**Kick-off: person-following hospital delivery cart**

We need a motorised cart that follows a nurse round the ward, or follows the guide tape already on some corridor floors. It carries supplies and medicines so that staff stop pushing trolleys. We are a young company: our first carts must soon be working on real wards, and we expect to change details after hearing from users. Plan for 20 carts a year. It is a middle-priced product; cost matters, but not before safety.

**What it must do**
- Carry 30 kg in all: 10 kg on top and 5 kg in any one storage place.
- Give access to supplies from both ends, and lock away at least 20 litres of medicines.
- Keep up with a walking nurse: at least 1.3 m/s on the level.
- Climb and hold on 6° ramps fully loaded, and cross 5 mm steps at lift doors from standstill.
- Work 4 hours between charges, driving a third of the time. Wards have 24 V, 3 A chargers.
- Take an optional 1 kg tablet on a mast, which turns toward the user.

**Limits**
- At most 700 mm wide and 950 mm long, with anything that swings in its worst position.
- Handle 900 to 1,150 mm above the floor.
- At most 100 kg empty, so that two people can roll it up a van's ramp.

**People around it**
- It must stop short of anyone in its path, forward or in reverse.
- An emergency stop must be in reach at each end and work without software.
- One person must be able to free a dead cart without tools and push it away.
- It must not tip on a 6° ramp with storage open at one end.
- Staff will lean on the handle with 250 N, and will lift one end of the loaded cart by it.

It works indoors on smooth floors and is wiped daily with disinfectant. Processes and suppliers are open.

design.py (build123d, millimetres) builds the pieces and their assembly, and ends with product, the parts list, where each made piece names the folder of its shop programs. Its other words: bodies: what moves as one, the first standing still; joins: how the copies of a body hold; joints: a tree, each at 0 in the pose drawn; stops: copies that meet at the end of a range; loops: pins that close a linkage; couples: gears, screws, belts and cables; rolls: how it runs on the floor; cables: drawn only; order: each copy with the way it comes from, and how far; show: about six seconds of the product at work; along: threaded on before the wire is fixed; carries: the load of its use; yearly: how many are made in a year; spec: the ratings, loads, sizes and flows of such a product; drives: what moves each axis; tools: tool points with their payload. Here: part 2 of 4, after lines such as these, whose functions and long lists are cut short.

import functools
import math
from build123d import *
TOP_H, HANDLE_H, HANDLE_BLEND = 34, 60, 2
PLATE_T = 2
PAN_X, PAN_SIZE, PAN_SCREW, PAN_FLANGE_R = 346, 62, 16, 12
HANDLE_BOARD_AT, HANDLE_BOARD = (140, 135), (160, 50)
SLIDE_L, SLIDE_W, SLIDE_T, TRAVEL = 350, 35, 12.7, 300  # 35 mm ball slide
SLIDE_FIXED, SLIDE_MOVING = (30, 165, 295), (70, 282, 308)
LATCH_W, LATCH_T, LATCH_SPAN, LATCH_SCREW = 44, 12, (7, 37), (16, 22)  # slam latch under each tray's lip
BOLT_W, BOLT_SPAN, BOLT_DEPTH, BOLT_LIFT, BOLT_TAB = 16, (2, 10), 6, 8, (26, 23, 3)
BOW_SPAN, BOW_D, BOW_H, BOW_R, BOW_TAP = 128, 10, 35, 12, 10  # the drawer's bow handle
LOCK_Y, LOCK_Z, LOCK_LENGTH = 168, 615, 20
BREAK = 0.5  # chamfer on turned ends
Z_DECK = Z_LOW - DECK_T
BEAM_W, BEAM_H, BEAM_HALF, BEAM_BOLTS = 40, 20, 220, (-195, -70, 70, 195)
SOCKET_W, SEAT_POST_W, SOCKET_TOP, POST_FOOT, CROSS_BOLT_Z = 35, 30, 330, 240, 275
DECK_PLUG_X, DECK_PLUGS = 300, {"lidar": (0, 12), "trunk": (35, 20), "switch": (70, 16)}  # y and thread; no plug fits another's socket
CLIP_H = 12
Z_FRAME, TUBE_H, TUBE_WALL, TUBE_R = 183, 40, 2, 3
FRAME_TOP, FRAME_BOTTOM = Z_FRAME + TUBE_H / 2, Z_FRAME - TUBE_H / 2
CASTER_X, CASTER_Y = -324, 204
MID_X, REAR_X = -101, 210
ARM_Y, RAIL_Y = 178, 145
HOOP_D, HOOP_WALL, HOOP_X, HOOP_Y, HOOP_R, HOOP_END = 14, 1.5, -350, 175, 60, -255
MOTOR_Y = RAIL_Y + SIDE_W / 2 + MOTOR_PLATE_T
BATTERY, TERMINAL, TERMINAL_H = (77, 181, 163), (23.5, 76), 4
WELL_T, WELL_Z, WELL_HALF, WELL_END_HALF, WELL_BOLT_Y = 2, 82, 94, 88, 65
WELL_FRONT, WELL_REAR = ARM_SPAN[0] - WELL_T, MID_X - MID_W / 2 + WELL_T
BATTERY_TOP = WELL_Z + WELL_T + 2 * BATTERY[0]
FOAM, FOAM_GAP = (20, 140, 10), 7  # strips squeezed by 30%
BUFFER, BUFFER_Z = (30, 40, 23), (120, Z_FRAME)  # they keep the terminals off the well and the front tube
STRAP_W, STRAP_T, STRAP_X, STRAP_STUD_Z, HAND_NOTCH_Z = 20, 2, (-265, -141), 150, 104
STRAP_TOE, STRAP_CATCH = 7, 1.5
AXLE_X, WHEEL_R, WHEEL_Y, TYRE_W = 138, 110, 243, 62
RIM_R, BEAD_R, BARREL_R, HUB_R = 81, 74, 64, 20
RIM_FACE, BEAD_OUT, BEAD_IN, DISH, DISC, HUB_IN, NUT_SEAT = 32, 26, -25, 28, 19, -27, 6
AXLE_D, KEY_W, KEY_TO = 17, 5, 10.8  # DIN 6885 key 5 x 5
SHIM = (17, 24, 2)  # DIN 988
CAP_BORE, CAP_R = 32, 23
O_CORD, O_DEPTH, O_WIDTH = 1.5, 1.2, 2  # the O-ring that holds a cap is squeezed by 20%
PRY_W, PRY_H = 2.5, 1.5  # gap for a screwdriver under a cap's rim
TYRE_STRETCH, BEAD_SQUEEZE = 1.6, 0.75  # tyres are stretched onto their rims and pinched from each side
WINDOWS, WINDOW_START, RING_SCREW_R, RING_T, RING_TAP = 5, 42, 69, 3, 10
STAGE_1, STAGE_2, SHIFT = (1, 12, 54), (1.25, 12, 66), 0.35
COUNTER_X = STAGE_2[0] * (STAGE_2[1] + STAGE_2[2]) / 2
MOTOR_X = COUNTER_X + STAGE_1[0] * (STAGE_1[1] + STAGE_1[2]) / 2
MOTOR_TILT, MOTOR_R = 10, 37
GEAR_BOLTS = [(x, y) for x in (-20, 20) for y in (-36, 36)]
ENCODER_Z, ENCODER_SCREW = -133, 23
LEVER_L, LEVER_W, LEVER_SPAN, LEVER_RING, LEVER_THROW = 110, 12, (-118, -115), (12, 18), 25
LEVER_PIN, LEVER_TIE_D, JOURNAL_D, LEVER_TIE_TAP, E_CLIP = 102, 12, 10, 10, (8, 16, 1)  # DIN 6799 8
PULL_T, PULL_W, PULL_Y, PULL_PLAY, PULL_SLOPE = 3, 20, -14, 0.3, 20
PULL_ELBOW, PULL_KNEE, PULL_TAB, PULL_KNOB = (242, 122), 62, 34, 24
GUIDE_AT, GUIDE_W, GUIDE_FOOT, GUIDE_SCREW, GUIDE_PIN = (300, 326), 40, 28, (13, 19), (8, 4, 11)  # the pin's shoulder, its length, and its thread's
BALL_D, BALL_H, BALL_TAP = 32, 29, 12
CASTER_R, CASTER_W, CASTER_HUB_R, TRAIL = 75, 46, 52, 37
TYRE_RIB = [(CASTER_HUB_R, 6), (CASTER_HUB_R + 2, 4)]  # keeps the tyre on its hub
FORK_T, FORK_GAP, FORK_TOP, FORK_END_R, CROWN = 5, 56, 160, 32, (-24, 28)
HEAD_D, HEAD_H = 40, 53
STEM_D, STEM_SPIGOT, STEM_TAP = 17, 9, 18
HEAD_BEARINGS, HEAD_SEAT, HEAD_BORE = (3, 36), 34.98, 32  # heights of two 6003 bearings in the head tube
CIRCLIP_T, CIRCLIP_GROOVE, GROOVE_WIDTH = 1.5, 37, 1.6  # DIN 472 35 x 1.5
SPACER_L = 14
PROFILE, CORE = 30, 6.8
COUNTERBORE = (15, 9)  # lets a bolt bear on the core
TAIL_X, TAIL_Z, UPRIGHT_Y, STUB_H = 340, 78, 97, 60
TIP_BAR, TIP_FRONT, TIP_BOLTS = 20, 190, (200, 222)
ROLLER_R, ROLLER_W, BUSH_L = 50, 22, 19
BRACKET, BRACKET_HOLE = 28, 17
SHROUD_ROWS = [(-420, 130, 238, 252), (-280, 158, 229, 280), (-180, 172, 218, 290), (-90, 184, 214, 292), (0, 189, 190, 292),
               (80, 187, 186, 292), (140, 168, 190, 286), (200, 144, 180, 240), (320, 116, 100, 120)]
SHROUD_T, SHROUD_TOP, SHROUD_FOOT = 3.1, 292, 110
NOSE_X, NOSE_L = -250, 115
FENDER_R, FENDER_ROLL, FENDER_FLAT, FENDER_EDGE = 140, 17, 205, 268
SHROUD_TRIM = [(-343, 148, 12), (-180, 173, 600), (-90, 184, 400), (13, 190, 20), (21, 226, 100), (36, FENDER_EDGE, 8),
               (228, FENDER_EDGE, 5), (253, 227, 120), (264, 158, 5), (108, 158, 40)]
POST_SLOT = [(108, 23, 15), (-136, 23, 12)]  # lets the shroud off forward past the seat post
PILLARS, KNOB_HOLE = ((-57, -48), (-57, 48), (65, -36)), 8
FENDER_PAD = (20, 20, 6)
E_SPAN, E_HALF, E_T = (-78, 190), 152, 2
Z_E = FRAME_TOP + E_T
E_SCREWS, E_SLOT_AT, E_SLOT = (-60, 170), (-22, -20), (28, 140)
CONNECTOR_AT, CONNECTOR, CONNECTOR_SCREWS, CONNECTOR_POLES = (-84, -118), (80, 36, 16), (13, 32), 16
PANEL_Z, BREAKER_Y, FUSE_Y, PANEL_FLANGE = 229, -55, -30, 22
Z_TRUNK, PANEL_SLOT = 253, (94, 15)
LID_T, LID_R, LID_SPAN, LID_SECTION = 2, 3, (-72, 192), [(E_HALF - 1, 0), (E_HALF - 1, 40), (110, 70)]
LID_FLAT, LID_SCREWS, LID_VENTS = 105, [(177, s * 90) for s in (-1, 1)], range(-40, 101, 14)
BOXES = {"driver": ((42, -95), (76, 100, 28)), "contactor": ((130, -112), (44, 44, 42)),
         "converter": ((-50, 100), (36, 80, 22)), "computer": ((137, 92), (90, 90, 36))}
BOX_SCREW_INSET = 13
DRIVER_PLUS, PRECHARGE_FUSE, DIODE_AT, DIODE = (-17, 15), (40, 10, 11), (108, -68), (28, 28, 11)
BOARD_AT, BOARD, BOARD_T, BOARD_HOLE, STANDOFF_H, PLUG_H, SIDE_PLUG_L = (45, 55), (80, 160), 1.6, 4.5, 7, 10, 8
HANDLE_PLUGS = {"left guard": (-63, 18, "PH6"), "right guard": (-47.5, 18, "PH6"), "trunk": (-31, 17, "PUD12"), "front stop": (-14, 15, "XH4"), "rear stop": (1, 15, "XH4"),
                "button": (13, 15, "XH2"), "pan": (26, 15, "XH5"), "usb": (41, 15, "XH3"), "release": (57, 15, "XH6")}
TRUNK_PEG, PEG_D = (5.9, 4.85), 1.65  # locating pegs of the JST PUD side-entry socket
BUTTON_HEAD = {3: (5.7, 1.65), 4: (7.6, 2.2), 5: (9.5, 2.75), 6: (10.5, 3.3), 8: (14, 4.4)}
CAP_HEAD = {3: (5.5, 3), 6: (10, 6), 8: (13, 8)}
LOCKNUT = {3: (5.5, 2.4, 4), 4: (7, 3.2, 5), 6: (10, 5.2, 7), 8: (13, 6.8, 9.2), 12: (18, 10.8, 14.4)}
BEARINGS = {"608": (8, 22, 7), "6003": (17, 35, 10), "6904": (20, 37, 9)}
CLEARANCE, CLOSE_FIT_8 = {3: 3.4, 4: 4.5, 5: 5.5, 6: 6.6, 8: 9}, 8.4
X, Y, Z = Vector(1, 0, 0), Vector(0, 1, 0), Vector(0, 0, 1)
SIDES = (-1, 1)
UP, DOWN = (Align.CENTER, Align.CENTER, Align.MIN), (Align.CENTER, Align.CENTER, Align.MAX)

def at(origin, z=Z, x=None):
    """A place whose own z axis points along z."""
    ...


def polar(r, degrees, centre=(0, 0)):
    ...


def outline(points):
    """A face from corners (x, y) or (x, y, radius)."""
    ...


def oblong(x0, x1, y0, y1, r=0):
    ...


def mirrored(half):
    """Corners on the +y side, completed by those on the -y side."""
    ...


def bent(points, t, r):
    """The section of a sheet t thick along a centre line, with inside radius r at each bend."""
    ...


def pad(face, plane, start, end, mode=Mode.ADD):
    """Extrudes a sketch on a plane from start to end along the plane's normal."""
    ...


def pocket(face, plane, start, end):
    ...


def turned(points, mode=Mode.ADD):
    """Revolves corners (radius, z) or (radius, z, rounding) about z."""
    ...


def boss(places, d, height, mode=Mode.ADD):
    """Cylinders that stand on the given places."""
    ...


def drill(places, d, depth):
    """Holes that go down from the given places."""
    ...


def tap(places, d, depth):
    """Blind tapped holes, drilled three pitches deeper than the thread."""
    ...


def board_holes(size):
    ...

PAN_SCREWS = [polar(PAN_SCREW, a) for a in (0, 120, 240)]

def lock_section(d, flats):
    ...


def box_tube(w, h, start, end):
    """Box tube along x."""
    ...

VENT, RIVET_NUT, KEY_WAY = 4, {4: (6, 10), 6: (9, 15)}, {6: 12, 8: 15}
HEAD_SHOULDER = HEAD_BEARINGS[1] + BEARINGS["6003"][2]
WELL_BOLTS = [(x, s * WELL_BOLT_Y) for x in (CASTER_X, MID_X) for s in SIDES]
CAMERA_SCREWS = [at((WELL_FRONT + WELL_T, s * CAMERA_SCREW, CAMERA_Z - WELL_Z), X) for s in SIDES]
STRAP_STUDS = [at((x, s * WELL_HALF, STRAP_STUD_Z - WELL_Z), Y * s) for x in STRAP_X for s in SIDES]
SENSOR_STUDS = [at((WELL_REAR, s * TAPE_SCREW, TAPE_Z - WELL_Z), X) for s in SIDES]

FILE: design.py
def make_battery_well():
    """A folded box, whose sides are cut down for the hands that lift a battery."""
    mid, bend, top, ear = WELL_T / 2, 2 * WELL_T, FRAME_BOTTOM - WELL_Z - WELL_T / 2, STRAP_STUD_Z + 10 - WELL_Z
    side, front, rear = WELL_HALF - mid, WELL_FRONT + mid, WELL_REAR - mid
    with BuildPart() as well:
        pad(bent([(CASTER_X - 12, top), (front, top), (front, mid), (rear, mid), (rear, top), (MID_X + 12, top)], WELL_T, WELL_T), Plane.XZ, -WELL_END_HALF, WELL_END_HALF)
        pad(bent([(-side, ear), (-side, mid), (side, mid), (side, ear)], WELL_T, WELL_T), Plane.YZ, STRAP_X[0] - 18, WELL_REAR - bend)
        pocket(oblong(STRAP_X[0] + 14, STRAP_X[1] - 14, HAND_NOTCH_Z - WELL_Z, 2 * ear, 15), Plane.XZ, -WELL_HALF, WELL_HALF)
        drill([(x, y, top + mid) for x, y in WELL_BOLTS], 7.5, WELL_T)
        drill(CAMERA_SCREWS, CLEARANCE[3], WELL_T)
        drill(STRAP_STUDS + SENSOR_STUDS, 4, WELL_T)
    return well.part


Z_STRAP = BATTERY_TOP + FOAM_GAP


def make_battery_strap():
    # Is pressed onto its foam and hooked over the studs, which the foam then draws into the slots' ends; nuts lock it
    side, stud, half = WELL_HALF + STRAP_T / 2, STRAP_STUD_Z - Z_STRAP, CLEARANCE[4] / 2
    toe, way = stud - STRAP_TOE, stud + STRAP_CATCH
    with BuildPart() as strap:
        pad(bent([(-side, toe), (-side, STRAP_T / 2), (side, STRAP_T / 2), (side, toe)], STRAP_T, STRAP_T), Plane.YZ, -STRAP_W / 2, STRAP_W / 2)
        pocket(oblong(-half, half, stud - half, way + half, half), Plane.XZ, -2 * side, 2 * side)
        pocket(oblong(0, STRAP_W, way - half, way + half), Plane.XZ, -2 * side, 2 * side)
    return strap.part


SOCKET_L, SEAT_POST_L = SOCKET_TOP - FRAME_TOP, Z_DECK - BEAM_H - POST_FOOT
SOCKET_HOLES, SEAT_POST_HOLES = [(CROSS_BOLT_Z - FRAME_TOP, 0, SOCKET_W / 2)], [(CROSS_BOLT_Z - POST_FOOT, 0, SEAT_POST_W / 2)]
BEAM_HOLES = [at((y, 0, -BEAM_H / 2), -Z) for y in BEAM_BOLTS]


def make_post_socket():
    with BuildPart() as tube:
        box_tube(SOCKET_W, SOCKET_W, 0, SOCKET_L)
        drill(SOCKET_HOLES, CLOSE_FIT_8, SOCKET_W)
    return tube.part


def make_seat_post():
    with BuildPart() as tube:
        box_tube(SEAT_POST_W, SEAT_POST_W, 0, SEAT_POST_L)
        drill(SEAT_POST_HOLES, CLOSE_FIT_8, SEAT_POST_W)
    return tube.part


def make_post_beam():
    with BuildPart() as tube:
        box_tube(BEAM_W, BEAM_H, -BEAM_HALF, BEAM_HALF)
        drill(BEAM_HOLES, CLEARANCE[6], BEAM_H)
        drill(BEAM_HOLES, KEY_WAY[6], TUBE_WALL)
    return tube.part


# ---------------------------------------------------------------- Rear frame

def profile_corners():
    """Slot 8 profile, 30 x 30."""
    side = [(15, -13.5), (15, -4.3), (12.5, -4.3), (12.5, -8.3), (10, -8.3), (6, -4.5), (6, 4.5), (10, 8.3), (12.5, 8.3), (12.5, 4.3), (15, 4.3), (15, 13.5), (14.6, 14.6)]
    return [p for a, b in ((1, 0), (0, 1), (-1, 0), (0, -1)) for p in [(a * x - b * y, b * x + a * y) for x, y in side]]


PROFILE_LENGTHS = {"cross bar": 2 * MOTOR_Y, "upright": Z_DECK - TAIL_Z - PROFILE / 2, "stay": TAIL_X - REAR_X, "stub": STUB_H}
PROFILE_BOLTS = {"cross bar": [MOTOR_Y - UPRIGHT_Y, MOTOR_Y + UPRIGHT_Y], "upright": [], "stay": [PROFILE / 2], "stub": []}
PROFILE_TAP = 20


def slotted_bar(name):
    length = PROFILE_LENGTHS[name]
    with BuildPart() as bar:
        pad(outline(profile_corners()), Plane.YZ, 0, length)
        drill([at((0, 0, 0), -X)], CORE, length)
        if name != "stay":
            drill([at((0, 0, 0), -X), at((length, 0, 0), X)], 8, PROFILE_TAP)
        for x in PROFILE_BOLTS[name]:
            drill([(x, 0, PROFILE / 2)], CLOSE_FIT_8, PROFILE)
            drill([(x, 0, PROFILE / 2)], *COUNTERBORE)
    return bar.part


def make_cross_bar():
    return slotted_bar("cross bar")


def make_upright():
    return slotted_bar("upright")


def make_stay():
    return slotted_bar("stay")


def make_stub():
    return slotted_bar("stub")


TIP_LENGTH = TAIL_X + PROFILE / 2 + 2 - TIP_FRONT
TIP_HOLES, TIP_AXLE = ([(x - TIP_FRONT, 0, TIP_BAR / 2) for x in xs] for xs in (TIP_BOLTS, [TAIL_X]))


def make_anti_tip_arm():
    with BuildPart() as arm:
        pad(oblong(-TIP_BAR / 2, TIP_BAR / 2, -TIP_BAR / 2, TIP_BAR / 2), Plane.YZ, 0, TIP_LENGTH)
        drill(TIP_HOLES, CLEARANCE[6], TIP_BAR)
        drill(TIP_AXLE, CLOSE_FIT_8, TIP_BAR)
    return arm.part


ROLLER = [(6.1, 0.5), (6.6, 0), (ROLLER_R, 0, 7), (ROLLER_R, ROLLER_W, 7), (21, ROLLER_W), (17, 17), (6.6, 17), (6.1, 16.5)]
ROLLER_BUSH = [(4.2, 0), (9, 0), (9, 1.5), (6, 1.5), (6, BUSH_L - 0.5), (5.5, BUSH_L), (4.2, BUSH_L)]


def make_roller():
    with BuildPart() as roller:
        turned(ROLLER)
    return roller.part


def make_roller_bush():
    with BuildPart() as bush:
        turned(ROLLER_BUSH)
    return bush.part


# ---------------------------------------------------------------- Freewheel pull

LEVER_Y, LEVER_T = MOTOR_Y + LEVER_SPAN[0], LEVER_SPAN[1] - LEVER_SPAN[0]
JOURNAL_L = LEVER_Y + PULL_Y + PULL_PLAY
CLIP_GROOVE = (JOURNAL_L - PULL_T - 2 * PULL_PLAY - E_CLIP[2] - 0.05, JOURNAL_L - PULL_T - 2 * PULL_PLAY)
LEVER_TIE = [(0, 0), (JOURNAL_D / 2 - BREAK, 0), (JOURNAL_D / 2, BREAK), (JOURNAL_D / 2, CLIP_GROOVE[0]), (E_CLIP[0] / 2, CLIP_GROOVE[0]), (E_CLIP[0] / 2, CLIP_GROOVE[1]),
             (JOURNAL_D / 2, CLIP_GROOVE[1]), (JOURNAL_D / 2, JOURNAL_L), (LEVER_TIE_D / 2, JOURNAL_L), (LEVER_TIE_D / 2, 2 * LEVER_Y - BREAK), (LEVER_TIE_D / 2 - BREAK, 2 * LEVER_Y), (0, 2 * LEVER_Y)]
LEVER_TIE_ENDS = [at((0, 0, 0), -Z), at((0, 0, 2 * LEVER_Y))]
# The link's frame: its origin on the guide pin, x along its slot
PULL = at((GUIDE_AT[0], PULL_Y, GUIDE_AT[1]), -Y, Vector(polar(1, PULL_SLOPE)[0], 0, polar(1, PULL_SLOPE)[1]))
KNOB_SEAT = at((PULL_TAB + PULL_T, 0, PULL_KNOB), X)


def lever_pin(turn):
    """The tie's x and z, with the levers lifted by an angle."""
    return polar(LEVER_PIN, turn - MOTOR_TILT, polar(MOTOR_X, 180 - MOTOR_TILT, (AXLE_X, WHEEL_R)))


def on_link(x, z):
    return tuple(Plane(PULL).to_local_coords(Vector(x, PULL_Y, z)))[:2]


PULL_EYE = on_link(*lever_pin(0))
PULL_STROKE = -PULL_EYE[0] - math.sqrt(math.dist(lever_pin(LEVER_THROW), GUIDE_AT) ** 2 - PULL_EYE[1] ** 2)


def make_lever_tie():
    with BuildPart() as tie:
        turned(LEVER_TIE)
        tap(LEVER_TIE_ENDS, 5, LEVER_TIE_TAP)
    return tie.part


def make_pull_link():
    """Cranked round the rear tube. Drawn back on its pin, it lifts both levers; pushed home, the slot's end centres them."""
    mid, straight, r = PULL_T / 2, PULL_TAB - 2 * PULL_T, CLOSE_FIT_8 / 2
    with BuildPart() as link:
        pad(bent([PULL_EYE, on_link(*PULL_ELBOW), (-PULL_KNEE, 0), (straight, 0)], PULL_W, PULL_W / 2), Plane.XY, 0, PULL_T)
        boss([PULL_EYE], PULL_W, PULL_T)
        pad(bent([(straight, mid), (PULL_TAB + mid, mid), (PULL_TAB + mid, PULL_KNOB + PULL_W / 2)], PULL_T, PULL_T), Plane.XZ, -PULL_W / 2, PULL_W / 2)
        pocket(oblong(-math.ceil(PULL_STROKE + 1) - r, r, -r, r, r), Plane.XY, 0, PULL_T)
        drill([(*PULL_EYE, PULL_T)], JOURNAL_D + PULL_PLAY, PULL_T)
        drill([KNOB_SEAT], CLOSE_FIT_8, PULL_T)
    return link.part


def make_link_guide():
    """An angle under the deck, which carries the link's pin."""
    mid, drop = PULL_T / 2, GUIDE_AT[1] - Z_DECK
    with BuildPart() as guide:
        pad(bent([(-GUIDE_FOOT, -mid), (-mid, -mid), (-mid, drop - PULL_W / 2)], PULL_T, PULL_T), Plane.YZ, -GUIDE_W / 2, GUIDE_W / 2)
        drill([(s * GUIDE_SCREW[0], -GUIDE_SCREW[1], 0) for s in SIDES], CLEARANCE[4], PULL_T)
        drill([at((0, 0, drop), Y)], 6.2, PULL_T)
    return guide.part


# ---------------------------------------------------------------- Casters

def fork_half(side):
    # The brake can't fold so deep a U: two halves, welded along the crown
    leg, top, axle, knee = side * (FORK_GAP + FORK_T) / 2, FORK_TOP - FORK_T / 2, (TRAIL, CASTER_R), FORK_TOP - 14

    def tangent(x, turn):
        """Where an edge from the crown meets the round end."""
        dx, dz = x - TRAIL, knee - CASTER_R
        return polar(FORK_END_R, math.degrees(math.atan2(dz, dx) + turn * math.acos(FORK_END_R / math.hypot(dx, dz))), axle)

    with BuildPart() as fork:
        pad(bent([(0, top), (leg, top), (leg, 0)], FORK_T, FORK_T), Plane.YZ, CROWN[0], TRAIL + FORK_END_R + 1)
        with BuildSketch(Plane.XZ):
            add(outline([(CROWN[0], FORK_TOP), (CROWN[0], knee), tangent(CROWN[0], 1), axle, tangent(CROWN[1], -1), (CROWN[1], knee), (CROWN[1], FORK_TOP)]))
            with Locations(axle):
                Circle(FORK_END_R)
        extrude(amount=FORK_GAP, both=True, mode=Mode.INTERSECT)
        drill([(0, 0, FORK_TOP)], STEM_D + 0.2, FORK_T)
        drill([at((TRAIL, FORK_GAP, CASTER_R), Y)], CLOSE_FIT_8, 2 * FORK_GAP)
    return fork.part


def make_left_fork_half():
    return fork_half(-1)


def make_right_fork_half():
    return fork_half(1)


def cap_corners(bore, floor, rim, high, rounding):
    """A hollow spigot with the groove for its O-ring, under a rounded crown whose rim stands clear for a screwdriver."""
    r, root, tip, recess = bore / 2 - 0.1, bore / 2 - O_DEPTH, -3 * O_WIDTH - BREAK, bore / 2 - 4
    return [(0, floor), (recess, floor), (recess, tip), (r - BREAK, tip), (r, tip + BREAK), (r, -2 * O_WIDTH), (root, -2 * O_WIDTH), (root, -O_WIDTH), (r, -O_WIDTH), (r, 0),
            (rim - PRY_W, 0), (rim - PRY_W, PRY_H), (rim, PRY_H), (rim, high, rounding), (0, high)]


STEM_COLLAR, STEM_TOP = FRAME_BOTTOM + HEAD_BEARINGS[0] - FORK_TOP, FRAME_BOTTOM + HEAD_SHOULDER - 1 - FORK_TOP
SLEEVE_L, STEM_R = HEAD_BEARINGS[1] - HEAD_BEARINGS[0] - BEARINGS["6003"][2], (STEM_D - 0.01) / 2
# Spigot for the fork, collar, and the seats of two 6003 bearings
STEM = [(0, -STEM_SPIGOT), (STEM_R - BREAK, -STEM_SPIGOT), (STEM_R, BREAK - STEM_SPIGOT), (STEM_R, 0), (10.3, 0), (10.3, STEM_COLLAR), (STEM_R, STEM_COLLAR),
        (STEM_R, STEM_TOP - BREAK), (STEM_R - BREAK, STEM_TOP), (0, STEM_TOP)]
STEM_SLEEVE = [(8.75, 0), (10.75, 0), (10.75, SLEEVE_L), (8.75, SLEEVE_L)]
HEAD_SLEEVE = [(15, 0), (17.4, 0), (17.4, SLEEVE_L), (15, SLEEVE_L)]
HEAD_CAP = cap_corners(HEAD_BORE, 2, HEAD_D / 2, 4.5, 2.5)
AXLE_SPACER = [(4.1, 0), (6, 0), (6, SPACER_L), (4.1, SPACER_L)]
# Half the hub: seat for a 608 bearing in a dished face
HUB_HALF = [(9.5, SPACER_L / 2), (10.96, SPACER_L / 2), (10.96, 13.5), (11.5, 14), (36, 14), (44, 21), (CASTER_HUB_R - 1, 21), (CASTER_HUB_R, 20), *TYRE_RIB]
CASTER_HUB = mirrored(HUB_HALF)


def make_stem():
    with BuildPart() as stem:
        turned(STEM)
        tap([(0, 0, STEM_TOP)], 8, STEM_TAP)
    return stem.part


def make_stem_sleeve():
    with BuildPart() as sleeve:
        turned(STEM_SLEEVE)
    return sleeve.part


def make_head_sleeve():
    with BuildPart() as sleeve:
        turned(HEAD_SLEEVE)
    return sleeve.part


def make_head_cap():
    with BuildPart() as cap:
        turned(HEAD_CAP)
    return cap.part


def make_axle_spacer():
    with BuildPart() as spacer:
        turned(AXLE_SPACER)
    return spacer.part


def make_caster_hub():
    with BuildPart() as hub:
        turned(CASTER_HUB)
    return hub.part


# ---------------------------------------------------------------- Drive wheels

WHEEL_RIM = [(AXLE_D / 2, HUB_IN + 0.5), (AXLE_D / 2 + 0.5, HUB_IN), (HUB_R, HUB_IN), (HUB_R, BEAD_IN), (BEAD_R - 1, BEAD_IN), (BEAD_R, BEAD_IN + 1),
             (BEAD_R, BEAD_OUT), (RIM_R, BEAD_OUT), (RIM_R, RIM_FACE, 4), (73, RIM_FACE), (67, DISH), (CAP_BORE / 2 + 0.5, DISH), (CAP_BORE / 2, DISH - 0.5),
             (CAP_BORE / 2, NUT_SEAT), (AXLE_D / 2, NUT_SEAT)]
RING_SCREWS = [polar(RING_SCREW_R, WINDOW_START + (k + 0.5) * 360 / WINDOWS) for k in range(WINDOWS)]
HUB_CAP = cap_corners(CAP_BORE, 0, CAP_R, 4.5, 2.5)


def make_wheel_rim():
    with BuildPart() as rim:
        turned(WHEEL_RIM)
        turned([(HUB_R, BEAD_IN), (BARREL_R, BEAD_IN), (BARREL_R, DISC), (HUB_R, DISC)], Mode.SUBTRACT)
        for k in range(WINDOWS):
            pocket(Rot(0, 0, WINDOW_START + k * 360 / WINDOWS) * outline(mirrored([(35, 7, 4), (61, 17, 4)])), Plane.XY, DISC, RIM_FACE)
        pocket(oblong(0, KEY_TO, -KEY_W / 2, KEY_W / 2), Plane.XY, HUB_IN, NUT_SEAT)
        tap([at((x, y, BEAD_IN), -Z) for x, y in RING_SCREWS], 4, RING_TAP)
    return rim.part


def make_rim_ring():
    # The inner flange, which clamps the tyre
    with BuildPart() as ring:
        turned([(BARREL_R - 3, 0), (RIM_R, 0), (RIM_R, RING_T), (BARREL_R - 3, RING_T)])
        drill([(x, y, RING_T) for x, y in RING_SCREWS], 4.5, RING_T)
    return ring.part


def make_hub_cap():
    with BuildPart() as cap:
        turned(HUB_CAP)
    return cap.part


# ---------------------------------------------------------------- Shroud

def shroud_row(x):
    """Half width, rim and crown at x, on curves through the rows that never overshoot them."""
    rows = SHROUD_ROWS
    k = min(max(sum(r[0] <= x for r in rows) - 1, 0), len(rows) - 2)
    a, b = rows[k], rows[k + 1]
    step = b[0] - a[0]
    t = (x - a[0]) / step

    def slope(i, c):
        p, q = ((rows[j + 1][c] - rows[j][c]) / (rows[j + 1][0] - rows[j][0]) for j in (max(i - 1, 0), min(i, len(rows) - 2)))
        return 2 * p * q / (p + q) if p * q > 0 else 0

    return [(1 + 2 * t) * (1 - t) ** 2 * a[c] + t * (1 - t) ** 2 * step * slope(k, c) + t * t * (3 - 2 * t) * b[c] + t * t * (t - 1) * step * slope(k + 1, c) for c in (1, 2, 3)]


def shoulder(u, power):
    """0 on the crown and 1 at the rim, running on straight beyond it."""
    return u ** power if u < 1 else 1 + power * (u - 1)


def blend(a, b, reach):
    """The higher of two surfaces, with a fillet between them."""
    return max(a, b) + reach * max(0, 1 - abs(a - b) / reach) ** 3 / 6


def ease(u):
    u = min(max(u, 0), 1)
    return u * u * (3 - 2 * u)


def shroud_outside(x, y):
    """Height of the show face: a crowned body with a scoop in its nose, and a fender round each wheel."""
    half, rim, crown = shroud_row(x)
    nose = max(0, NOSE_X - x) / (NOSE_L - min(y * y / 1000, 40))
    body = crown - (crown - rim) * shoulder(((abs(y) / half) ** 14 + nose ** 14) ** (1 / 14), 6)
    body -= 8 * ease((90 - abs(y)) / 30) * ease((x + 345) / 30) * ease((-190 - x) / 100)
    r, steep = FENDER_R - FENDER_ROLL * shoulder(max(0, abs(y) - FENDER_FLAT) / (FENDER_EDGE - FENDER_FLAT), 5), math.radians(68)
    off = min(abs(x - AXLE_X), r * math.sin(steep))
    fender = WHEEL_R + math.sqrt(r * r - off * off) - (abs(x - AXLE_X) - off) * math.tan(steep)
    return blend(blend(body, fender, 50), SHROUD_FOOT, 60)


def shroud_inside(x, y):
    """Height of the face one wall thickness beneath it."""
    px, py = x, y
    for _ in range(4):
        normal = Vector(shroud_outside(px - 0.5, py) - shroud_outside(px + 0.5, py), shroud_outside(px, py - 0.5) - shroud_outside(px, py + 0.5), 1).normalized()
        px, py = x + SHROUD_T * normal.X, y + SHROUD_T * normal.Y
    return shroud_outside(px, py) - SHROUD_T * normal.Z


def shroud_sections(top, bottom, margin=0):
    """Cross sections between two faces, at even steps from the nose to the fenders' tails."""
    ys, wires = [float(y) for y in range(-272 - 8 * margin, 273 + 8 * margin, 8)], []
    for x in range(-372 - 10 * margin, 279 + 10 * margin, 10):
        a, b = (Edge.make_spline([Vector(x, y, face(x, y)) for y in ys], parameters=ys) for face in (top, bottom))
        wires.append(Wire([a, Edge.make_line(a @ 1, b @ 1), b, Edge.make_line(b @ 0, a @ 0)]))
    return wires


def shroud_plan():
    return outline(mirrored([(-372, 0, 400), *SHROUD_TRIM, *POST_SLOT]))


def make_shroud():
    with BuildPart() as shroud:
        add(Solid.make_loft(shroud_sections(shroud_outside, shroud_inside)))
        pad(shroud_plan(), Plane.XY, 0, SHROUD_TOP + 10, Mode.INTERSECT)
        drill([(x, y, SHROUD_TOP + 10) for x, y in PILLARS], KNOB_HOLE, 20)
    return shroud.part


PILLAR_D, PILLAR_H, PILLAR_TAP = 16, SHROUD_TOP - SHROUD_T - Z_E, 14
PILLAR_HOLES = [at((0, 0, PILLAR_H)), at((0, 0, 0), -Z)]


def make_pillar():
    # Seat for the shroud under each knob
    with BuildPart() as pillar:
        Cylinder(PILLAR_D / 2, PILLAR_H, align=UP)
        chamfer(pillar.edges().filter_by(GeomType.CIRCLE), BREAK)
        tap(PILLAR_HOLES, 6, PILLAR_TAP)
    return pillar.part


# ---------------------------------------------------------------- Electronics

def box_screws(name):
    size = BOXES[name][1]
    return [(a * (size[0] / 2 - BOX_SCREW_INSET), a * (size[1] / 2 - BOX_SCREW_INSET)) for a in SIDES]


BOX_SCREWS = [(BOXES[name][0][0] + x, BOXES[name][0][1] + y) for name in BOXES for x, y in box_screws(name)]
BOARD_HOLES = [(BOARD_AT[0] + x, BOARD_AT[1] + y) for x, y in board_holes(BOARD)]
PLATE_SCREWS = [(x, s * RAIL_Y) for x in E_SCREWS for s in SIDES]
CONNECTOR_HOLES = [(CONNECTOR_AT[0] + x, CONNECTOR_AT[1]) for x in CONNECTOR_SCREWS]


LID_TOP = LID_SECTION[-1][1] + LID_T / 2
PANEL_H = E_T + LID_TOP - LID_T
# The cables' ways through the floor and the panel, placed on the floor's underside and on the panel's inner face
FLOOR_WAY, PANEL_WAY = Pos(*E_SLOT_AT), at((E_SPAN[1] - E_T, DECK_PLUGS["trunk"][0], Z_TRUNK - FRAME_TOP), X)


def cable_slot(size, grow=0):
    x, y = size[0] / 2 + grow, size[1] / 2 + grow
    return oblong(-x, x, -y, y, min(x, y) - 1)


def make_electronics_plate():
    """A floor, and a rear panel that fills the lid's end and folds forward under it."""
    mid, rear, fold = E_T / 2, E_SPAN[1] - E_T / 2, PANEL_H - 2 * E_T
    side, eaves, ridge = E_HALF - LID_T - 0.5, E_T + LID_SECTION[1][1] - 1.5, LID_SECTION[2][0] + 2
    with BuildPart() as plate:
        pad(bent([(E_SPAN[0], mid), (rear, mid), (rear, PANEL_H - mid), (E_SPAN[1] - PANEL_FLANGE, PANEL_H - mid)], E_T, E_T), Plane.XZ, -E_HALF, E_HALF)
        for s in SIDES:
            pocket(oblong(E_SPAN[1] - 3 * E_T, E_SPAN[1], s * side, s * E_HALF), Plane.XY, 0, PANEL_H)
            pocket(outline([(s * E_HALF, eaves), (s * side, eaves), (s * ridge, fold - 1), (s * LID_FLAT, fold - 1), (s * LID_FLAT, PANEL_H), (s * E_HALF, PANEL_H)]),
                   Plane.YZ, E_SPAN[1] - PANEL_FLANGE, E_SPAN[1])
        pocket(cable_slot(E_SLOT), Plane(FLOOR_WAY), 0, E_T)
        pocket(cable_slot(PANEL_SLOT), Plane(PANEL_WAY), 0, E_T)
        for d, spots in ((3.4, BOARD_HOLES + CONNECTOR_HOLES), (4.5, BOX_SCREWS + PLATE_SCREWS + [DIODE_AT]), (6.6, PILLARS)):
            drill([(x, y, E_T) for x, y in spots], d, E_T)
        drill([at((E_SPAN[1], y, PANEL_Z - FRAME_TOP), X) for y in (BREAKER_Y, FUSE_Y)], 12.4, E_T)
        drill([(x, y, PANEL_H) for x, y in LID_SCREWS], RIVET_NUT[4][0], E_T)
    return plate.part


def make_electronics_lid():
    """One sheet, bent hot: a roof that sheds water, with vented sides and a front flap. The pillars stand through it."""
    face, fold, mid = LID_SPAN[0] + LID_T / 2, LID_R + LID_T, LID_SECTION[-1][1]
    with BuildPart() as lid:
        pad(bent(LID_SECTION + [(-y, z) for y, z in LID_SECTION[::-1]], LID_T, LID_R), Plane.YZ, LID_SPAN[0] + fold, LID_SPAN[1])
        pad(bent([(face, 0), (face, mid), (face + 2 * fold, mid)], LID_T, LID_R), Plane.XZ, -LID_FLAT, LID_FLAT)
        flap = [(E_HALF, 0), (E_HALF, LID_SECTION[1][1]), (LID_SECTION[2][0] + 7, LID_TOP - fold - 1)]
        pad(outline(flap + [(-y, z) for y, z in flap[::-1]]), Plane.YZ, LID_SPAN[0], LID_SPAN[0] + LID_T)
        pocket(oblong(CONNECTOR_AT[1] - CONNECTOR[1] / 2 - 1, CONNECTOR_AT[1] + CONNECTOR[1] / 2 + 1, -5, CONNECTOR[2] + 3, 2), Plane.YZ, LID_SPAN[0], LID_SPAN[0] + LID_T)
        for x in LID_VENTS:
            pocket(oblong(x - 2, x + 2, 10, 32, 2), Plane.XZ, -E_HALF, E_HALF)
        drill([(x, y, LID_TOP) for x, y in PILLARS], PILLAR_D + 1, LID_T)
        drill([(x, y, LID_TOP) for x, y in LID_SCREWS], 5, LID_T)
    return lid.part


def bare_board(size, pegs=()):
    with BuildPart() as board:
        pad(oblong(-size[0] / 2, size[0] / 2, -size[1] / 2, size[1] / 2, 3), Plane.XY, 0, BOARD_T)
        drill([(x, y, BOARD_T) for x, y in board_holes(size)], 3.2, BOARD_T)
        if pegs:
            drill([(x, y, BOARD_T) for x, y in pegs], PEG_D, BOARD_T)
    return board.part


def make_interface_board():
    return bare_board(BOARD)


def make_handle_board():
    x, y, _ = HANDLE_PLUGS["trunk"]
    return bare_board(HANDLE_BOARD, [(x + s * TRUNK_PEG[0], y + TRUNK_PEG[1]) for s in SIDES])


# ---------------------------------------------------------------- Standard parts

def hexagon(flats):
    return outline([polar(flats / math.sqrt(3), 60 * k) for k in range(6)])


@functools.cache
def make_screw(d, length, cap=False):
    """ISO 7380 button head, or ISO 4762 cap head."""
    head, high = (CAP_HEAD if cap else BUTTON_HEAD)[d]
    crown = [(head / 2, 0.9 * high), (0.45 * head, high)] if cap else [(head / 2, 0.15 * high), (0.43 * head, 0.55 * high), (0.25 * head, high)]
    with BuildPart() as screw:
        turned([(0, -length), (0.4 * d, -length), (d / 2, 0.1 * d - length), (d / 2, 0), (head / 2, 0), *crown, (0, high)])
        pocket(hexagon((0.8 if cap else 0.6) * d), Plane.XY, 0.45 * high, high)
    return screw.part


@functools.cache
def make_locknut(d):
    flats, high, overall = LOCKNUT[d]
    with BuildPart() as nut:
        pad(hexagon(flats), Plane.XY, 0, high)
        turned([(0, high), (0.47 * flats, high), (0.4 * flats, overall), (0, overall)])
        drill([(0, 0, overall)], d, overall)
    return nut.part


@functools.cache
def make_ring(bore, outside, width, start=0):
    """A washer, insert, seal or bearing ring."""
    with BuildPart() as ring:
        turned([(bore / 2, start), (outside / 2, start), (outside / 2, start + width), (bore / 2, start + width)])
    return ring.part


def make_o_ring(bore):
    """The ring of a cap that goes into this bore, at the middle of its groove."""
    with BuildPart() as ring:
        Torus((bore - 2.5 + O_CORD) / 2, O_CORD / 2)
    return ring.part


def make_rivet_nut(d):
    # Drawn as sold, without the bulge that setting raises behind the wall
    outside, length = RIVET_NUT[d]
    return make_ring(d, outside, length, -length)


def make_bearing_rings(name):
    bore, outside, width = BEARINGS[name]
    split = bore + 0.32 * (outside - bore)
    return make_ring(bore, split, width), make_ring(split + 0.1, outside, width)


@functools.cache
def make_panel_nut(d):
    with BuildPart() as nut:
        pad(hexagon(d + 3.5), Plane.XY, 0, 3)
        drill([(0, 0, 3)], d, 3)
    return nut.part


def make_stud(length):
    """Self-clinching, M4."""
    with BuildPart() as stud:
        turned([(0, 0), (2, 0), (2, length - 0.5), (1.5, length), (0, length)])
    return stud.part

def make_circlip():
    with BuildPart() as clip:
        turned([(15, 0), (CIRCLIP_GROOVE / 2, 0), (CIRCLIP_GROOVE / 2, CIRCLIP_T), (15, CIRCLIP_T)])
        pocket(oblong(0, CIRCLIP_GROOVE, -4, 4), Plane.XY, 0, CIRCLIP_T)
    return clip.part


def make_e_clip():
    with BuildPart() as clip:
        add(make_ring(*E_CLIP))
        pocket(oblong(0, E_CLIP[1], -3.5, 3.5), Plane.XY, 0, E_CLIP[2])
    return clip.part


def make_shoulder_screw():
    d, shoulder, length = GUIDE_PIN
    with BuildPart() as screw:
        turned([(0, -length), (2.4, -length), (3, 0.6 - length), (3, 0), (d / 2, 0), (d / 2, shoulder), (6.5, shoulder), (6.5, shoulder + 5), (6, shoulder + 5.5), (0, shoulder + 5.5)])
        pocket(hexagon(4), Plane.XY, shoulder + 2.5, shoulder + 5.5)
    return screw.part


def make_ball_knob():
    with BuildPart() as knob:
        with Locations((0, 0, BALL_H - BALL_D / 2)):
            Sphere(BALL_D / 2)
        split(bisect_by=Plane.XY)
        drill([at((0, 0, 0), -Z)], 8, BALL_TAP)
    return knob.part


def make_standoff():
    with BuildPart() as standoff:
        pad(hexagon(5.5), Plane.XY, 0, STANDOFF_H)
        drill([(0, 0, STANDOFF_H)], 3, STANDOFF_H)
    return standoff.part


def make_axle_key():
    with BuildPart() as key:
        pad(oblong(-KEY_W / 2, KEY_W / 2, 58, 83, KEY_W / 2), Plane.YZ, AXLE_D / 2 - 3, AXLE_D / 2 + 2)
    return key.part


def make_bracket():
    """Die-cast corner bracket for the slotted profile."""
    with BuildPart() as bracket:
        pad(outline([(0, 0), (BRACKET, 0), (BRACKET, 4), (4, BRACKET), (0, BRACKET)]), Plane.XZ, -BRACKET / 2, BRACKET / 2)
        pocket(oblong(4, BRACKET, 4, BRACKET), Plane.XZ, 3 - BRACKET / 2, BRACKET / 2 - 3)
        drill([(BRACKET_HOLE, 0, 4), at((4, 0, BRACKET_HOLE), X)], 6.6, 4)
    return bracket.part


def make_slot_nut():
    half = [(4, -0.5), (4, -2.5), (7.5, -2.5), (7.5, -5), (4.5, -8)]
    with BuildPart() as nut:
        pad(outline(half + [(-y, z) for y, z in half[::-1]]), Plane.YZ, -7, 7)
        drill([(0, 0, 0)], 6, 8)
    return nut.part


def make_tube_plug(w, h):
    # Its ribs stand 0.5 proud, and fold back in the tube; drawn at the tube's size
    with BuildPart() as plug:
        pad(oblong(-w / 2, w / 2, -h / 2, h / 2, TUBE_R), Plane.YZ, 0, 3)
        pad(oblong(TUBE_WALL - w / 2, w / 2 - TUBE_WALL, TUBE_WALL - h / 2, h / 2 - TUBE_WALL, TUBE_R - TUBE_WALL), Plane.YZ, -10, 0)
    return plug.part


def make_hoop_plug():
    r = HOOP_D / 2 - HOOP_WALL
    with BuildPart() as plug:
        turned([(0, -8), (r - 0.5, -8), (r + 0.3, -6), (r + 0.3, 0), (HOOP_D / 2, 0), (HOOP_D / 2, 3, 2), (0, 3)])
    return plug.part


def make_cable_clip():
    # Holds a lead 12 off a face
    with BuildPart() as clip:
        pad(oblong(-10, 10, -10, 10, 2), Plane.XY, 0, 2)
        pad(outline([(-6, 2), (6, 2), (6, CLIP_H + 6, 5.5), (-6, CLIP_H + 6, 5.5)]), Plane.YZ, -3, 3)
        drill([at((3, 0, CLIP_H), X)], 7.2, 6)
    return clip.part


def make_edging(size):
    """Rubber edge strip round a cable slot."""
    with BuildPart() as strip:
        pad(cable_slot(size, 2.5), Plane.XY, -1.5, E_T + 1.5)
        pocket(cable_slot(size, 3), Plane.XY, 0, E_T)
        pad(cable_slot(size), Plane.XY, 0, E_T)
        pocket(cable_slot(size, -1.5), Plane.XY, -1.5, E_T + 1.5)
    return strip.part


def make_foam_strip(sizes):
    with BuildPart() as strip:
        Box(*sizes, align=UP)
    return strip.part


def make_buffer():
    with BuildPart() as buffer:
        Box(*BUFFER, align=UP)
        chamfer(buffer.edges().group_by(Axis.Z)[-1], 6)
    return buffer.part


def make_fender_pad():
    # Hook and loop halves as one part, stuck to the brace
    with BuildPart() as closed:
        Box(*FENDER_PAD, align=UP)
    return closed.part


def make_reflector():
    with BuildPart() as reflector:
        pad(oblong(-24, 24, -6, 6, 2), Plane.XY, 0, 2)
    return reflector.part


def make_knob():
    with BuildPart() as knob:
        turned([(0, -14), (3, -14), (3, 0), (10, 0), (9, 9), (18, 12), (18, 22, 3), (0, 22)])
        drill([(*polar(22, 72 * k), 22) for k in range(5)], 16, 14)
    return knob.part


def make_drive_tyre():
    w, inner, outer = TYRE_W / 2, BEAD_IN - BEAD_SQUEEZE, BEAD_OUT + BEAD_SQUEEZE
    with BuildPart() as tyre:
        turned([(BEAD_R - TYRE_STRETCH, inner), (RIM_R + 0.3, inner), (RIM_R + 0.3, 2 - w), (92, -w, 20), (WHEEL_R, 3 - w, 13),
                *[p for z in (-9, 9) for p in ((WHEEL_R, z - 1.5), (WHEEL_R - 3, z - 1.5), (WHEEL_R - 3, z + 1.5), (WHEEL_R, z + 1.5))],
                (WHEEL_R, w - 3, 13), (92, w, 20), (RIM_R + 0.3, w - 2), (RIM_R + 0.3, outer), (BEAD_R - TYRE_STRETCH, outer)])
        for s in SIDES:
            with Locations((0, 0, s * 20)), PolarLocations(WHEEL_R, 30, start_angle=3 * s):
                Box(7, 4, 21, mode=Mode.SUBTRACT)
    return tyre.part


def make_caster_tyre():
    w = CASTER_W / 2
    with BuildPart() as tyre:
        turned(mirrored([*[(r - TYRE_STRETCH, z) for r, z in TYRE_RIB[::-1]], (CASTER_HUB_R - TYRE_STRETCH, w - 3), (60, w, 10), (CASTER_R, w - 2, 13),
                         (CASTER_R, 7.5), (CASTER_R - 1.5, 7.5), (CASTER_R - 1.5, 5.5), (CASTER_R, 5.5)]))
    return tyre.part


# ---------------------------------------------------------------- Ball slide, latch, lock and pan module

def make_slide_channel():
    w = SLIDE_W / 2
    half = [(w, 0), (w, 10), (12, 10), (12, 8.8), (w - 1.2, 8.8), (w - 1.2, 1.2)]
    with BuildPart() as channel:
        pad(outline(half + [(-y, z) for y, z in half[::-1]]), Plane.YZ, 0, SLIDE_L)
        pad(oblong(-10, 10, 0, 8), Plane.YZ, 0, 1.2)
        for s in SIDES:
            pad(oblong(s * 7, s * 11, 0, 3.7), Plane.YZ, SLIDE_L - 4, SLIDE_L)
        drill([(x, 0, 1.2) for x in SLIDE_FIXED], 4.5, 1.2)
    return channel.part


def make_slide_runner():
    # Middle and inner member with their balls as one part
    half = [(12.5, 4), (12.5, 1.25), (SLIDE_W / 2 - 1.25, 1.25), (SLIDE_W / 2 - 1.25, 8.75), (12.5, 8.75), (12.5, 5.2), (10, 5.2), (10, SLIDE_T)]
    with BuildPart() as runner:
        pad(outline(half + [(-y, z) for y, z in half[::-1]]), Plane.YZ, 1.2, SLIDE_L)
        pocket(oblong(-8.8, 8.8, 5.2, SLIDE_T - 4), Plane.YZ, 1.2, SLIDE_L)
        for s in SIDES:
            pad(oblong(s * 7, s * 11, 1.5, 4), Plane.YZ, SLIDE_L - TRAVEL - 8, SLIDE_L - TRAVEL - 4)
        drill([(x, 0, SLIDE_T) for x in SLIDE_FIXED], 10, SLIDE_T)
        drill([(x, 0, SLIDE_T) for x in SLIDE_MOVING], 4, 4)
    return runner.part


def make_latch_case():
    # The spring that presses the bolt down is left off
    _, low, thick = BOLT_TAB
    top = low + thick + BOLT_LIFT
    with BuildPart() as case:
        pad(oblong(-LATCH_W / 2, LATCH_W / 2, *LATCH_SPAN, 3), Plane.YZ, 0, LATCH_T)
        pocket(oblong(BOLT_SPAN[0] - 0.1, BOLT_SPAN[1] + 0.1, -BOLT_W / 2 - 0.1, BOLT_W / 2 + 0.1), Plane.XY, 0, top)
        pocket(oblong(BOLT_SPAN[1], LATCH_T, -BOLT_W / 2 - 0.1, BOLT_W / 2 + 0.1), Plane.XY, low, top)
        drill([at((0, s * LATCH_SCREW[0], LATCH_SCREW[1]), -X) for s in SIDES], 4, 9)
    return case.part


def make_latch_bolt():
    """Its bevel rides over the sill as the tray shuts; a finger under the tray's lip lifts it by the tab."""
    (back, front), (reach, low, thick) = BOLT_SPAN, BOLT_TAB
    with BuildPart() as bolt:
        pad(outline([(back, 1), (front - 1, -BOLT_DEPTH), (front, -BOLT_DEPTH), (front, low), (reach, low, 1), (reach, low + thick, 1), (back, low + thick)]), Plane.XZ, -BOLT_W / 2, BOLT_W / 2)
    return bolt.part


def make_bow_handle():
    """Its feet stand on y = 0."""
    half, out = BOW_SPAN / 2, BOW_H - BOW_D / 2
    with BuildPart() as bow:
        with BuildLine() as path:
            FilletPolyline((-half, 0), (-half, out), (half, out), (half, 0), radius=BOW_R)
        with BuildSketch(Plane((-half, 0, 0), z_dir=Y)):
            Circle(BOW_D / 2)
        sweep(path=path.line)
        drill([at((s * half, 0, 0), -Y) for s in SIDES], 4, BOW_TAP)
    return bow.part


def sector(r, start, end):
    return Face(Wire([Edge.make_line((0, 0), polar(r, start)), Edge.make_three_point_arc(polar(r, start), polar(r, (start + end) / 2), polar(r, end)), Edge.make_line(polar(r, end), (0, 0))]))


def make_lock_body():
    with BuildPart() as body:
        pad(lock_section(19, 16), Plane.XY, -LOCK_LENGTH, 0)
        turned([(0, 0), (11.5, 0), (10.5, 2), (0, 2)])
        drill([(0, 0, 2)], 12, LOCK_LENGTH + 2)
        drill([(0, 0, 2)], 14.2, 2)
        pocket(sector(7.4, 30, 150), Plane.XY, -14.2, -9.8)
    return body.part


def make_lock_plug():
    end = -LOCK_LENGTH - 0.2
    with BuildPart() as plug:
        turned([(0, end), (5.95, end), (5.95, 0.05), (7, 0.05), (7, 2), (0, 2)])
        pad(sector(7.3, 30, 60), Plane.XY, -14, -10)
        pad(oblong(-3.5, 3.5, -3.5, 3.5), Plane.XY, end - 2.3, end)
        pocket(oblong(-1, 1, -3.5, 3.5), Plane.XY, -12, 2)
        drill([at((0, 0, end - 2.3), -Z)], 4, 8)
    return plug.part


def make_key():
    with BuildPart() as key:
        pad(oblong(-3.5, 3.5, -12, 6), Plane.YZ, -1, 1)
        pad(oblong(-11, 11, 5, 27, 7), Plane.YZ, -3, 3)
        drill([at((3, 0, 22), X)], 5, 6)
    return key.part


KEY_RING_R = 12


def make_key_ring():
    with BuildPart() as ring:
        Torus(KEY_RING_R, 0.8)
    return ring.part


def make_pan_case():
    high = HANDLE_H - PLATE_T
    with BuildPart() as case:
        boss([(0, 0, 0)], 44, high - 5)
        pad(oblong(-PAN_SIZE / 2, PAN_SIZE / 2, -PAN_SIZE / 2, PAN_SIZE / 2, 6), Plane.XY, high - 5, high + 0.5)
        turned([(0, 29.9), (14.1, 29.9), (14.1, 45.1), (6.03, 45.1), (6.03, high - 8), (16.2, high - 8), (16.2, high - 2), (24.5, high - 2), (24.5, high + 1), (0, high + 1)], Mode.SUBTRACT)
        drill([at((x, y, 0), -Z) for x, y in PAN_SCREWS], 3, 8)
    return case.part


PAN_FACE, PAN_TAP, PAN_TAPS = HANDLE_H - PLATE_T + 1.5, 7, [polar(PAN_FLANGE_R, 45 + 90 * k) for k in range(4)]


def make_pan_output():
    """Its four M3 holes take the tablet mast that the cart can be ordered with."""
    high = HANDLE_H - PLATE_T
    with BuildPart() as output:
        turned([(0, 30), (14, 30), (14, 45), (6, 45), (6, high - 7.8), (16, high - 7.8), (16, high - 1.8), (24, high - 1.8), (24, PAN_FACE + 1, 1), (19, PAN_FACE + 1),
                (18, PAN_FACE), (0, PAN_FACE)])
        drill([(x, y, PAN_FACE) for x, y in PAN_TAPS], 3, PAN_TAP)
    return output.part


# ---------------------------------------------------------------- Gearmotor, on its axle's z axis

def gear(module, teeth, shift, phase=0):
    """Involute spur teeth of 20 degrees, the first centred on phase."""
    pressure, pitch = math.radians(20), module * teeth / 2
    base, tip, root = pitch * math.cos(pressure), pitch + module * (1 + shift), pitch - module * (1.25 - shift)
    low = max(base, root + 0.2)

    def half_angle(r):
        lean = math.acos(min(base / r, 1))
        thick = module * (math.pi / 2 + 2 * shift * math.tan(pressure)) - 0.06
        return math.degrees(thick / (2 * pitch) + math.tan(pressure) - pressure - math.tan(lean) + lean)

    edges = []
    for k in range(teeth):
        a = phase + 360 * k / teeth
        up, down = ([polar(r, a + s * half_angle(r)) for r in (low, (low + tip) / 2, tip)] for s in SIDES)
        feet = [polar(root, a - half_angle(low)), polar(root, a + half_angle(low)), polar(root, a + 360 / teeth - half_angle(low))]
        edges += [Edge.make_line(feet[0], up[0]), Edge.make_three_point_arc(*up), Edge.make_line(up[2], down[2]),
                  Edge.make_three_point_arc(*down[::-1]), Edge.make_line(down[0], feet[1]), Edge.make_line(feet[1], feet[2])]
    return Face(Wire(edges))


def gearbox_outline():
    big = 49
    turn = math.degrees(math.acos((big - MOTOR_R) / MOTOR_X))
    a, b = [polar(big, t) for t in (turn, 180, -turn)], [polar(MOTOR_R, t, (MOTOR_X, 0)) for t in (-turn, 0, turn)]
    return Face(Wire([Edge.make_three_point_arc(*a), Edge.make_line(a[2], b[0]), Edge.make_three_point_arc(*b), Edge.make_line(b[2], a[0])]))


CASE_H = 36
OUTPUT_BEARINGS, COUNTER_BEARINGS, MOTOR_BEARINGS = (2, CASE_H), (4, CASE_H), (-104, -9)


def make_gear_case():
    with BuildPart() as case:
        pad(gearbox_outline(), Plane.XY, 0, CASE_H)
        for x, d, floor in ((0, 88, 12), (COUNTER_X, 61, 12), (MOTOR_X, 26, 0), (0, 37, 2), (0, 30, 1.2), (COUNTER_X, 22, 4), (COUNTER_X, 17, 3)):
            drill([(x, 0, CASE_H)], d, CASE_H - floor)
        drill([at((x, y, 0), -Z) for x, y in GEAR_BOLTS], 6, 11)
    return case.part


def make_gear_cover():
    with BuildPart() as cover:
        pad(gearbox_outline(), Plane.XY, CASE_H, CASE_H + 5)
        boss([(0, 0, CASE_H)], 46, 16)
        boss([(COUNTER_X, 0, CASE_H)], 29, 10)
        boss([(x, s * y, CASE_H) for x, y in ((-31, 31), (40, 35), (MOTOR_X + 20, 22)) for s in SIDES], 8, 9)
        for x, d, depth in ((0, 37, 9), (0, 32, 16), (COUNTER_X, 22, 7), (COUNTER_X, 17, 8)):
            drill([at((x, 0, CASE_H), -Z)], d, depth)
    return cover.part


AXLE_SHOULDER, AXLE_THREAD = WHEEL_Y + HUB_IN - SHIM[2] - MOTOR_Y, (WHEEL_Y + NUT_SEAT - 0.5 - MOTOR_Y, 107.5)


def make_output_shaft():
    start, end = AXLE_THREAD
    with BuildPart() as shaft:
        turned([(0, 2), (10, 2), (10, 11), (12, 11), (12, CASE_H), (10, CASE_H), (10, AXLE_SHOULDER), (AXLE_D / 2 - 0.01, AXLE_SHOULDER),
                (AXLE_D / 2 - 0.01, start - 0.5), (AXLE_D / 2 - 0.5, start), (6, start), (6, end - 1), (5, end), (0, end)])
        pad(gear(STAGE_2[0], STAGE_2[2], -SHIFT), Plane.XY, 22.5, 35)
        add(make_axle_key(), mode=Mode.SUBTRACT)
    return shaft.part


def make_countershaft():
    with BuildPart() as shaft:
        turned([(0, 4), (4, 4), (4, 11), (5.5, 11), (5.5, CASE_H), (4, CASE_H), (4, CASE_H + 7), (0, CASE_H + 7)])
        pad(gear(STAGE_1[0], STAGE_1[2], -SHIFT), Plane.XY, 13, 21)
        pad(gear(STAGE_2[0], STAGE_2[1], SHIFT, 180 / STAGE_2[1]), Plane.XY, 21, 35.5)
    return shaft.part


def make_motor_stator():
    with BuildPart() as stator:
        turned([(9, 0), (MOTOR_R, 0), (MOTOR_R, -78), (33, -78), (33, -70), (24, -70), (24, -20), (33, -20), (33, -10), (11, -10), (11, -2), (9, -2)])
    return stator.part


def make_brush_housing():
    with BuildPart() as housing:
        turned([(33, -78), (MOTOR_R, -78), (MOTOR_R, -105), (9, -105), (9, -104), (11, -104), (11, -96), (33, -96)])
        boss([at((0, s * 12, -87), Y * s) for s in SIDES], 14, 28)
        boss([at((34, 0, -88), X)], 12, 13)
    return housing.part


def make_motor_rotor():
    with BuildPart() as rotor:
        turned([(0, -146), (4, -146), (4, -97), (5.5, -97), (5.5, -93), (11.9, -93), (11.9, -81), (19, -76), (23.5, -70), (23.5, -20), (19, -14), (5.5, -13), (5.5, -9), (4, -9), (4, 13), (0, 13)])
        pad(gear(STAGE_1[0], STAGE_1[1], SHIFT, 180 / STAGE_1[1]), Plane.XY, 12.5, 21.5)
    return rotor.part


def make_brake():
    """Spring-applied, with a slot toward the rear for its freewheel lever, which releases it to either side."""
    low, high = LEVER_SPAN[0] - 0.1, LEVER_SPAN[1] + 0.1
    with BuildPart() as brake:
        turned([(26, -105), (32, -105), (32, ENCODER_Z), (8, ENCODER_Z), (8, -114.2), (26, -114.2), (26, -109.8), (8, -109.8), (8, -107), (26, -107)])
        turned([(LEVER_RING[0] - 0.05, low), (LEVER_RING[1] + 0.05, low), (LEVER_RING[1] + 0.05, high), (LEVER_RING[0] - 0.05, high)], Mode.SUBTRACT)
        for share in (-1, -0.5, 0, 0.5, 1):
            pocket(Rot(0, 0, share * LEVER_THROW) * oblong(-40, -LEVER_RING[0] - 2, -LEVER_W / 2, LEVER_W / 2), Plane.XY, low, high)
        boss([(*polar(27, a), ENCODER_Z - 2) for a in (60, 180, 300)], 6, 2)
        drill([at((0, s * ENCODER_SCREW, ENCODER_Z), -Z) for s in SIDES], 3, 8)
    return brake.part


def make_brake_lever():
    # The balls and ramps by which it lifts the pressure plate, its detent and its switch are left off
    with BuildPart() as lever:
        turned([(LEVER_RING[0], LEVER_SPAN[0]), (LEVER_RING[1], LEVER_SPAN[0]), (LEVER_RING[1], LEVER_SPAN[1]), (LEVER_RING[0], LEVER_SPAN[1])])
        pad(outline(mirrored([(-LEVER_L, LEVER_W / 2, 5), (-LEVER_RING[0] - 2, LEVER_W / 2)])), Plane.XY, *LEVER_SPAN)
        drill([(-LEVER_PIN, 0, LEVER_SPAN[1])], CLEARANCE[5], LEVER_T)
    return lever.part


def make_brake_disc():
    with BuildPart() as disc:
        turned([(4, -107), (7, -107), (7, -110), (25, -110), (25, -114), (7, -114), (7, -119), (4, -119)])
    return disc.part


def make_encoder():
    with BuildPart() as encoder:
        pad(oblong(-5, 5, -ENCODER_SCREW - 5, ENCODER_SCREW + 5, 5), Plane.XY, -3, 0)
        boss([(0, 0, -16)], 34, 16)
        pad(oblong(10, 23, -6, 6), Plane.XY, -12, -5)
        turned([(0, 0), (6.5, 0), (6.5, -3), (14, -3), (14, -14), (0, -14)], Mode.SUBTRACT)
        drill([(0, s * ENCODER_SCREW, 0) for s in SIDES], 3.4, 3)
    return encoder.part


def make_encoder_disc():
    with BuildPart() as disc:
        turned([(4, -4), (13, -4), (13, -5), (6, -5), (6, -12), (4, -12)])
    return disc.part


# ---------------------------------------------------------------- Electric units

def make_battery():
    with BuildPart() as battery:
        pad(oblong(-BATTERY[0] / 2, BATTERY[0] / 2, -BATTERY[1] / 2, BATTERY[1] / 2, 4), Plane.XY, 0, BATTERY[2])
        chamfer(battery.edges().group_by(Axis.Z)[0] + battery.edges().group_by(Axis.Z)[-1], 2)
        with Locations(*[(TERMINAL[0], s * TERMINAL[1], BATTERY[2]) for s in SIDES]):
            Box(12, 12, TERMINAL_H, align=UP)
        drill([(TERMINAL[0], s * TERMINAL[1], BATTERY[2] + TERMINAL_H) for s in SIDES], 5, 11)
    return battery.part


BLADE_T, LUG_L, LUG_D, FUSE_L = 1, 23, 8, 60


def make_battery_fuse():
    """Sealed holder at the end of the link between the batteries, with an M5 ring terminal."""
    with BuildPart() as fuse:
        pad(oblong(-5, 16, -5, 5, 4), Plane.XY, 0, BLADE_T)
        pad(oblong(10, FUSE_L, -8, 8, 3), Plane.XY, -3, 11)
        drill([(0, 0, BLADE_T)], 5.3, BLADE_T)
    return fuse.part


def make_precharge_fuse():
    """Sealed holder, whose M4 ring terminal lies under the screw of the driver's plus terminal."""
    length, width, high = PRECHARGE_FUSE
    with BuildPart() as fuse:
        pad(oblong(-4, 12, -4, 4, 3), Plane.XY, 0, BLADE_T)
        pad(oblong(9, length, -width / 2, width / 2, 2), Plane.XY, 0, high)
        drill([(0, 0, BLADE_T)], 4.3, BLADE_T)
    return fuse.part


def make_return_diode():
    length, width, high = DIODE
    with BuildPart() as diode:
        pad(oblong(-length / 2, length / 2, -width / 2, width / 2, 2), Plane.XY, 0, high)
        drill([(0, 0, high)], CLEARANCE[4], high)
    return diode.part


def make_lug():
    # The rubber boot that covers lug and screw is left off
    with BuildPart() as lug:
        pad(oblong(-5, 10, -5, 5, 4), Plane.XY, 0, BLADE_T)
        boss([at((8, 0, LUG_D / 2), X)], LUG_D, LUG_L - 8)
        drill([(0, 0, BLADE_T)], 5.3, BLADE_T)
    return lug.part


def make_battery_connector():
    # Socket and plug as one part; the plug is the half toward the batteries
    length, width, high = CONNECTOR
    with BuildPart() as connector:
        pad(oblong(-length / 2, length / 2, -width / 2, width / 2, 2), Plane.XY, 0, high)
        drill([(x, 0, high) for x in CONNECTOR_SCREWS], 3.6, high)
    return connector.part


PLUS_TERMINAL = at((BOXES["driver"][1][0] / 2, *DRIVER_PLUS), X)


def make_box(name):
    """A cased unit with cooling ribs, and two tapped holes in its base."""
    w, d, h = BOXES[name][1]
    with BuildPart() as box:
        pad(oblong(-w / 2, w / 2, -d / 2, d / 2, 3), Plane.XY, 0, h)
        if name == "contactor":
            turned([(18, h - 12), (w, h - 12), (w, h), (18, h)], Mode.SUBTRACT)
        else:
            with Locations((0, 0, h)), GridLocations(1, 8, 1, d // 8 - 1):
                Box(w, 4, 5, align=DOWN, mode=Mode.SUBTRACT)
        drill([at((x, y, 0), -Z) for x, y in box_screws(name)] + [PLUS_TERMINAL] * (name == "driver"), 4, 8)
    return box.part


def make_breaker():
    """Pushed through the panel from behind."""
    with BuildPart() as breaker:
        pad(oblong(-7, 7, -15, 15, 2), Plane.XY, -38 - E_T, -E_T)
        turned([(0, -E_T), (6, -E_T), (6, 8), (3.5, 8), (3.5, 13, 1), (0, 13)])
    return breaker.part


def make_fuse_holder():
    with BuildPart() as holder:
        turned([(0, -32), (6, -32), (6, 0), (7.5, 0), (7.5, 3), (6, 3), (6, 12, 1), (0, 12)])
    return holder.part
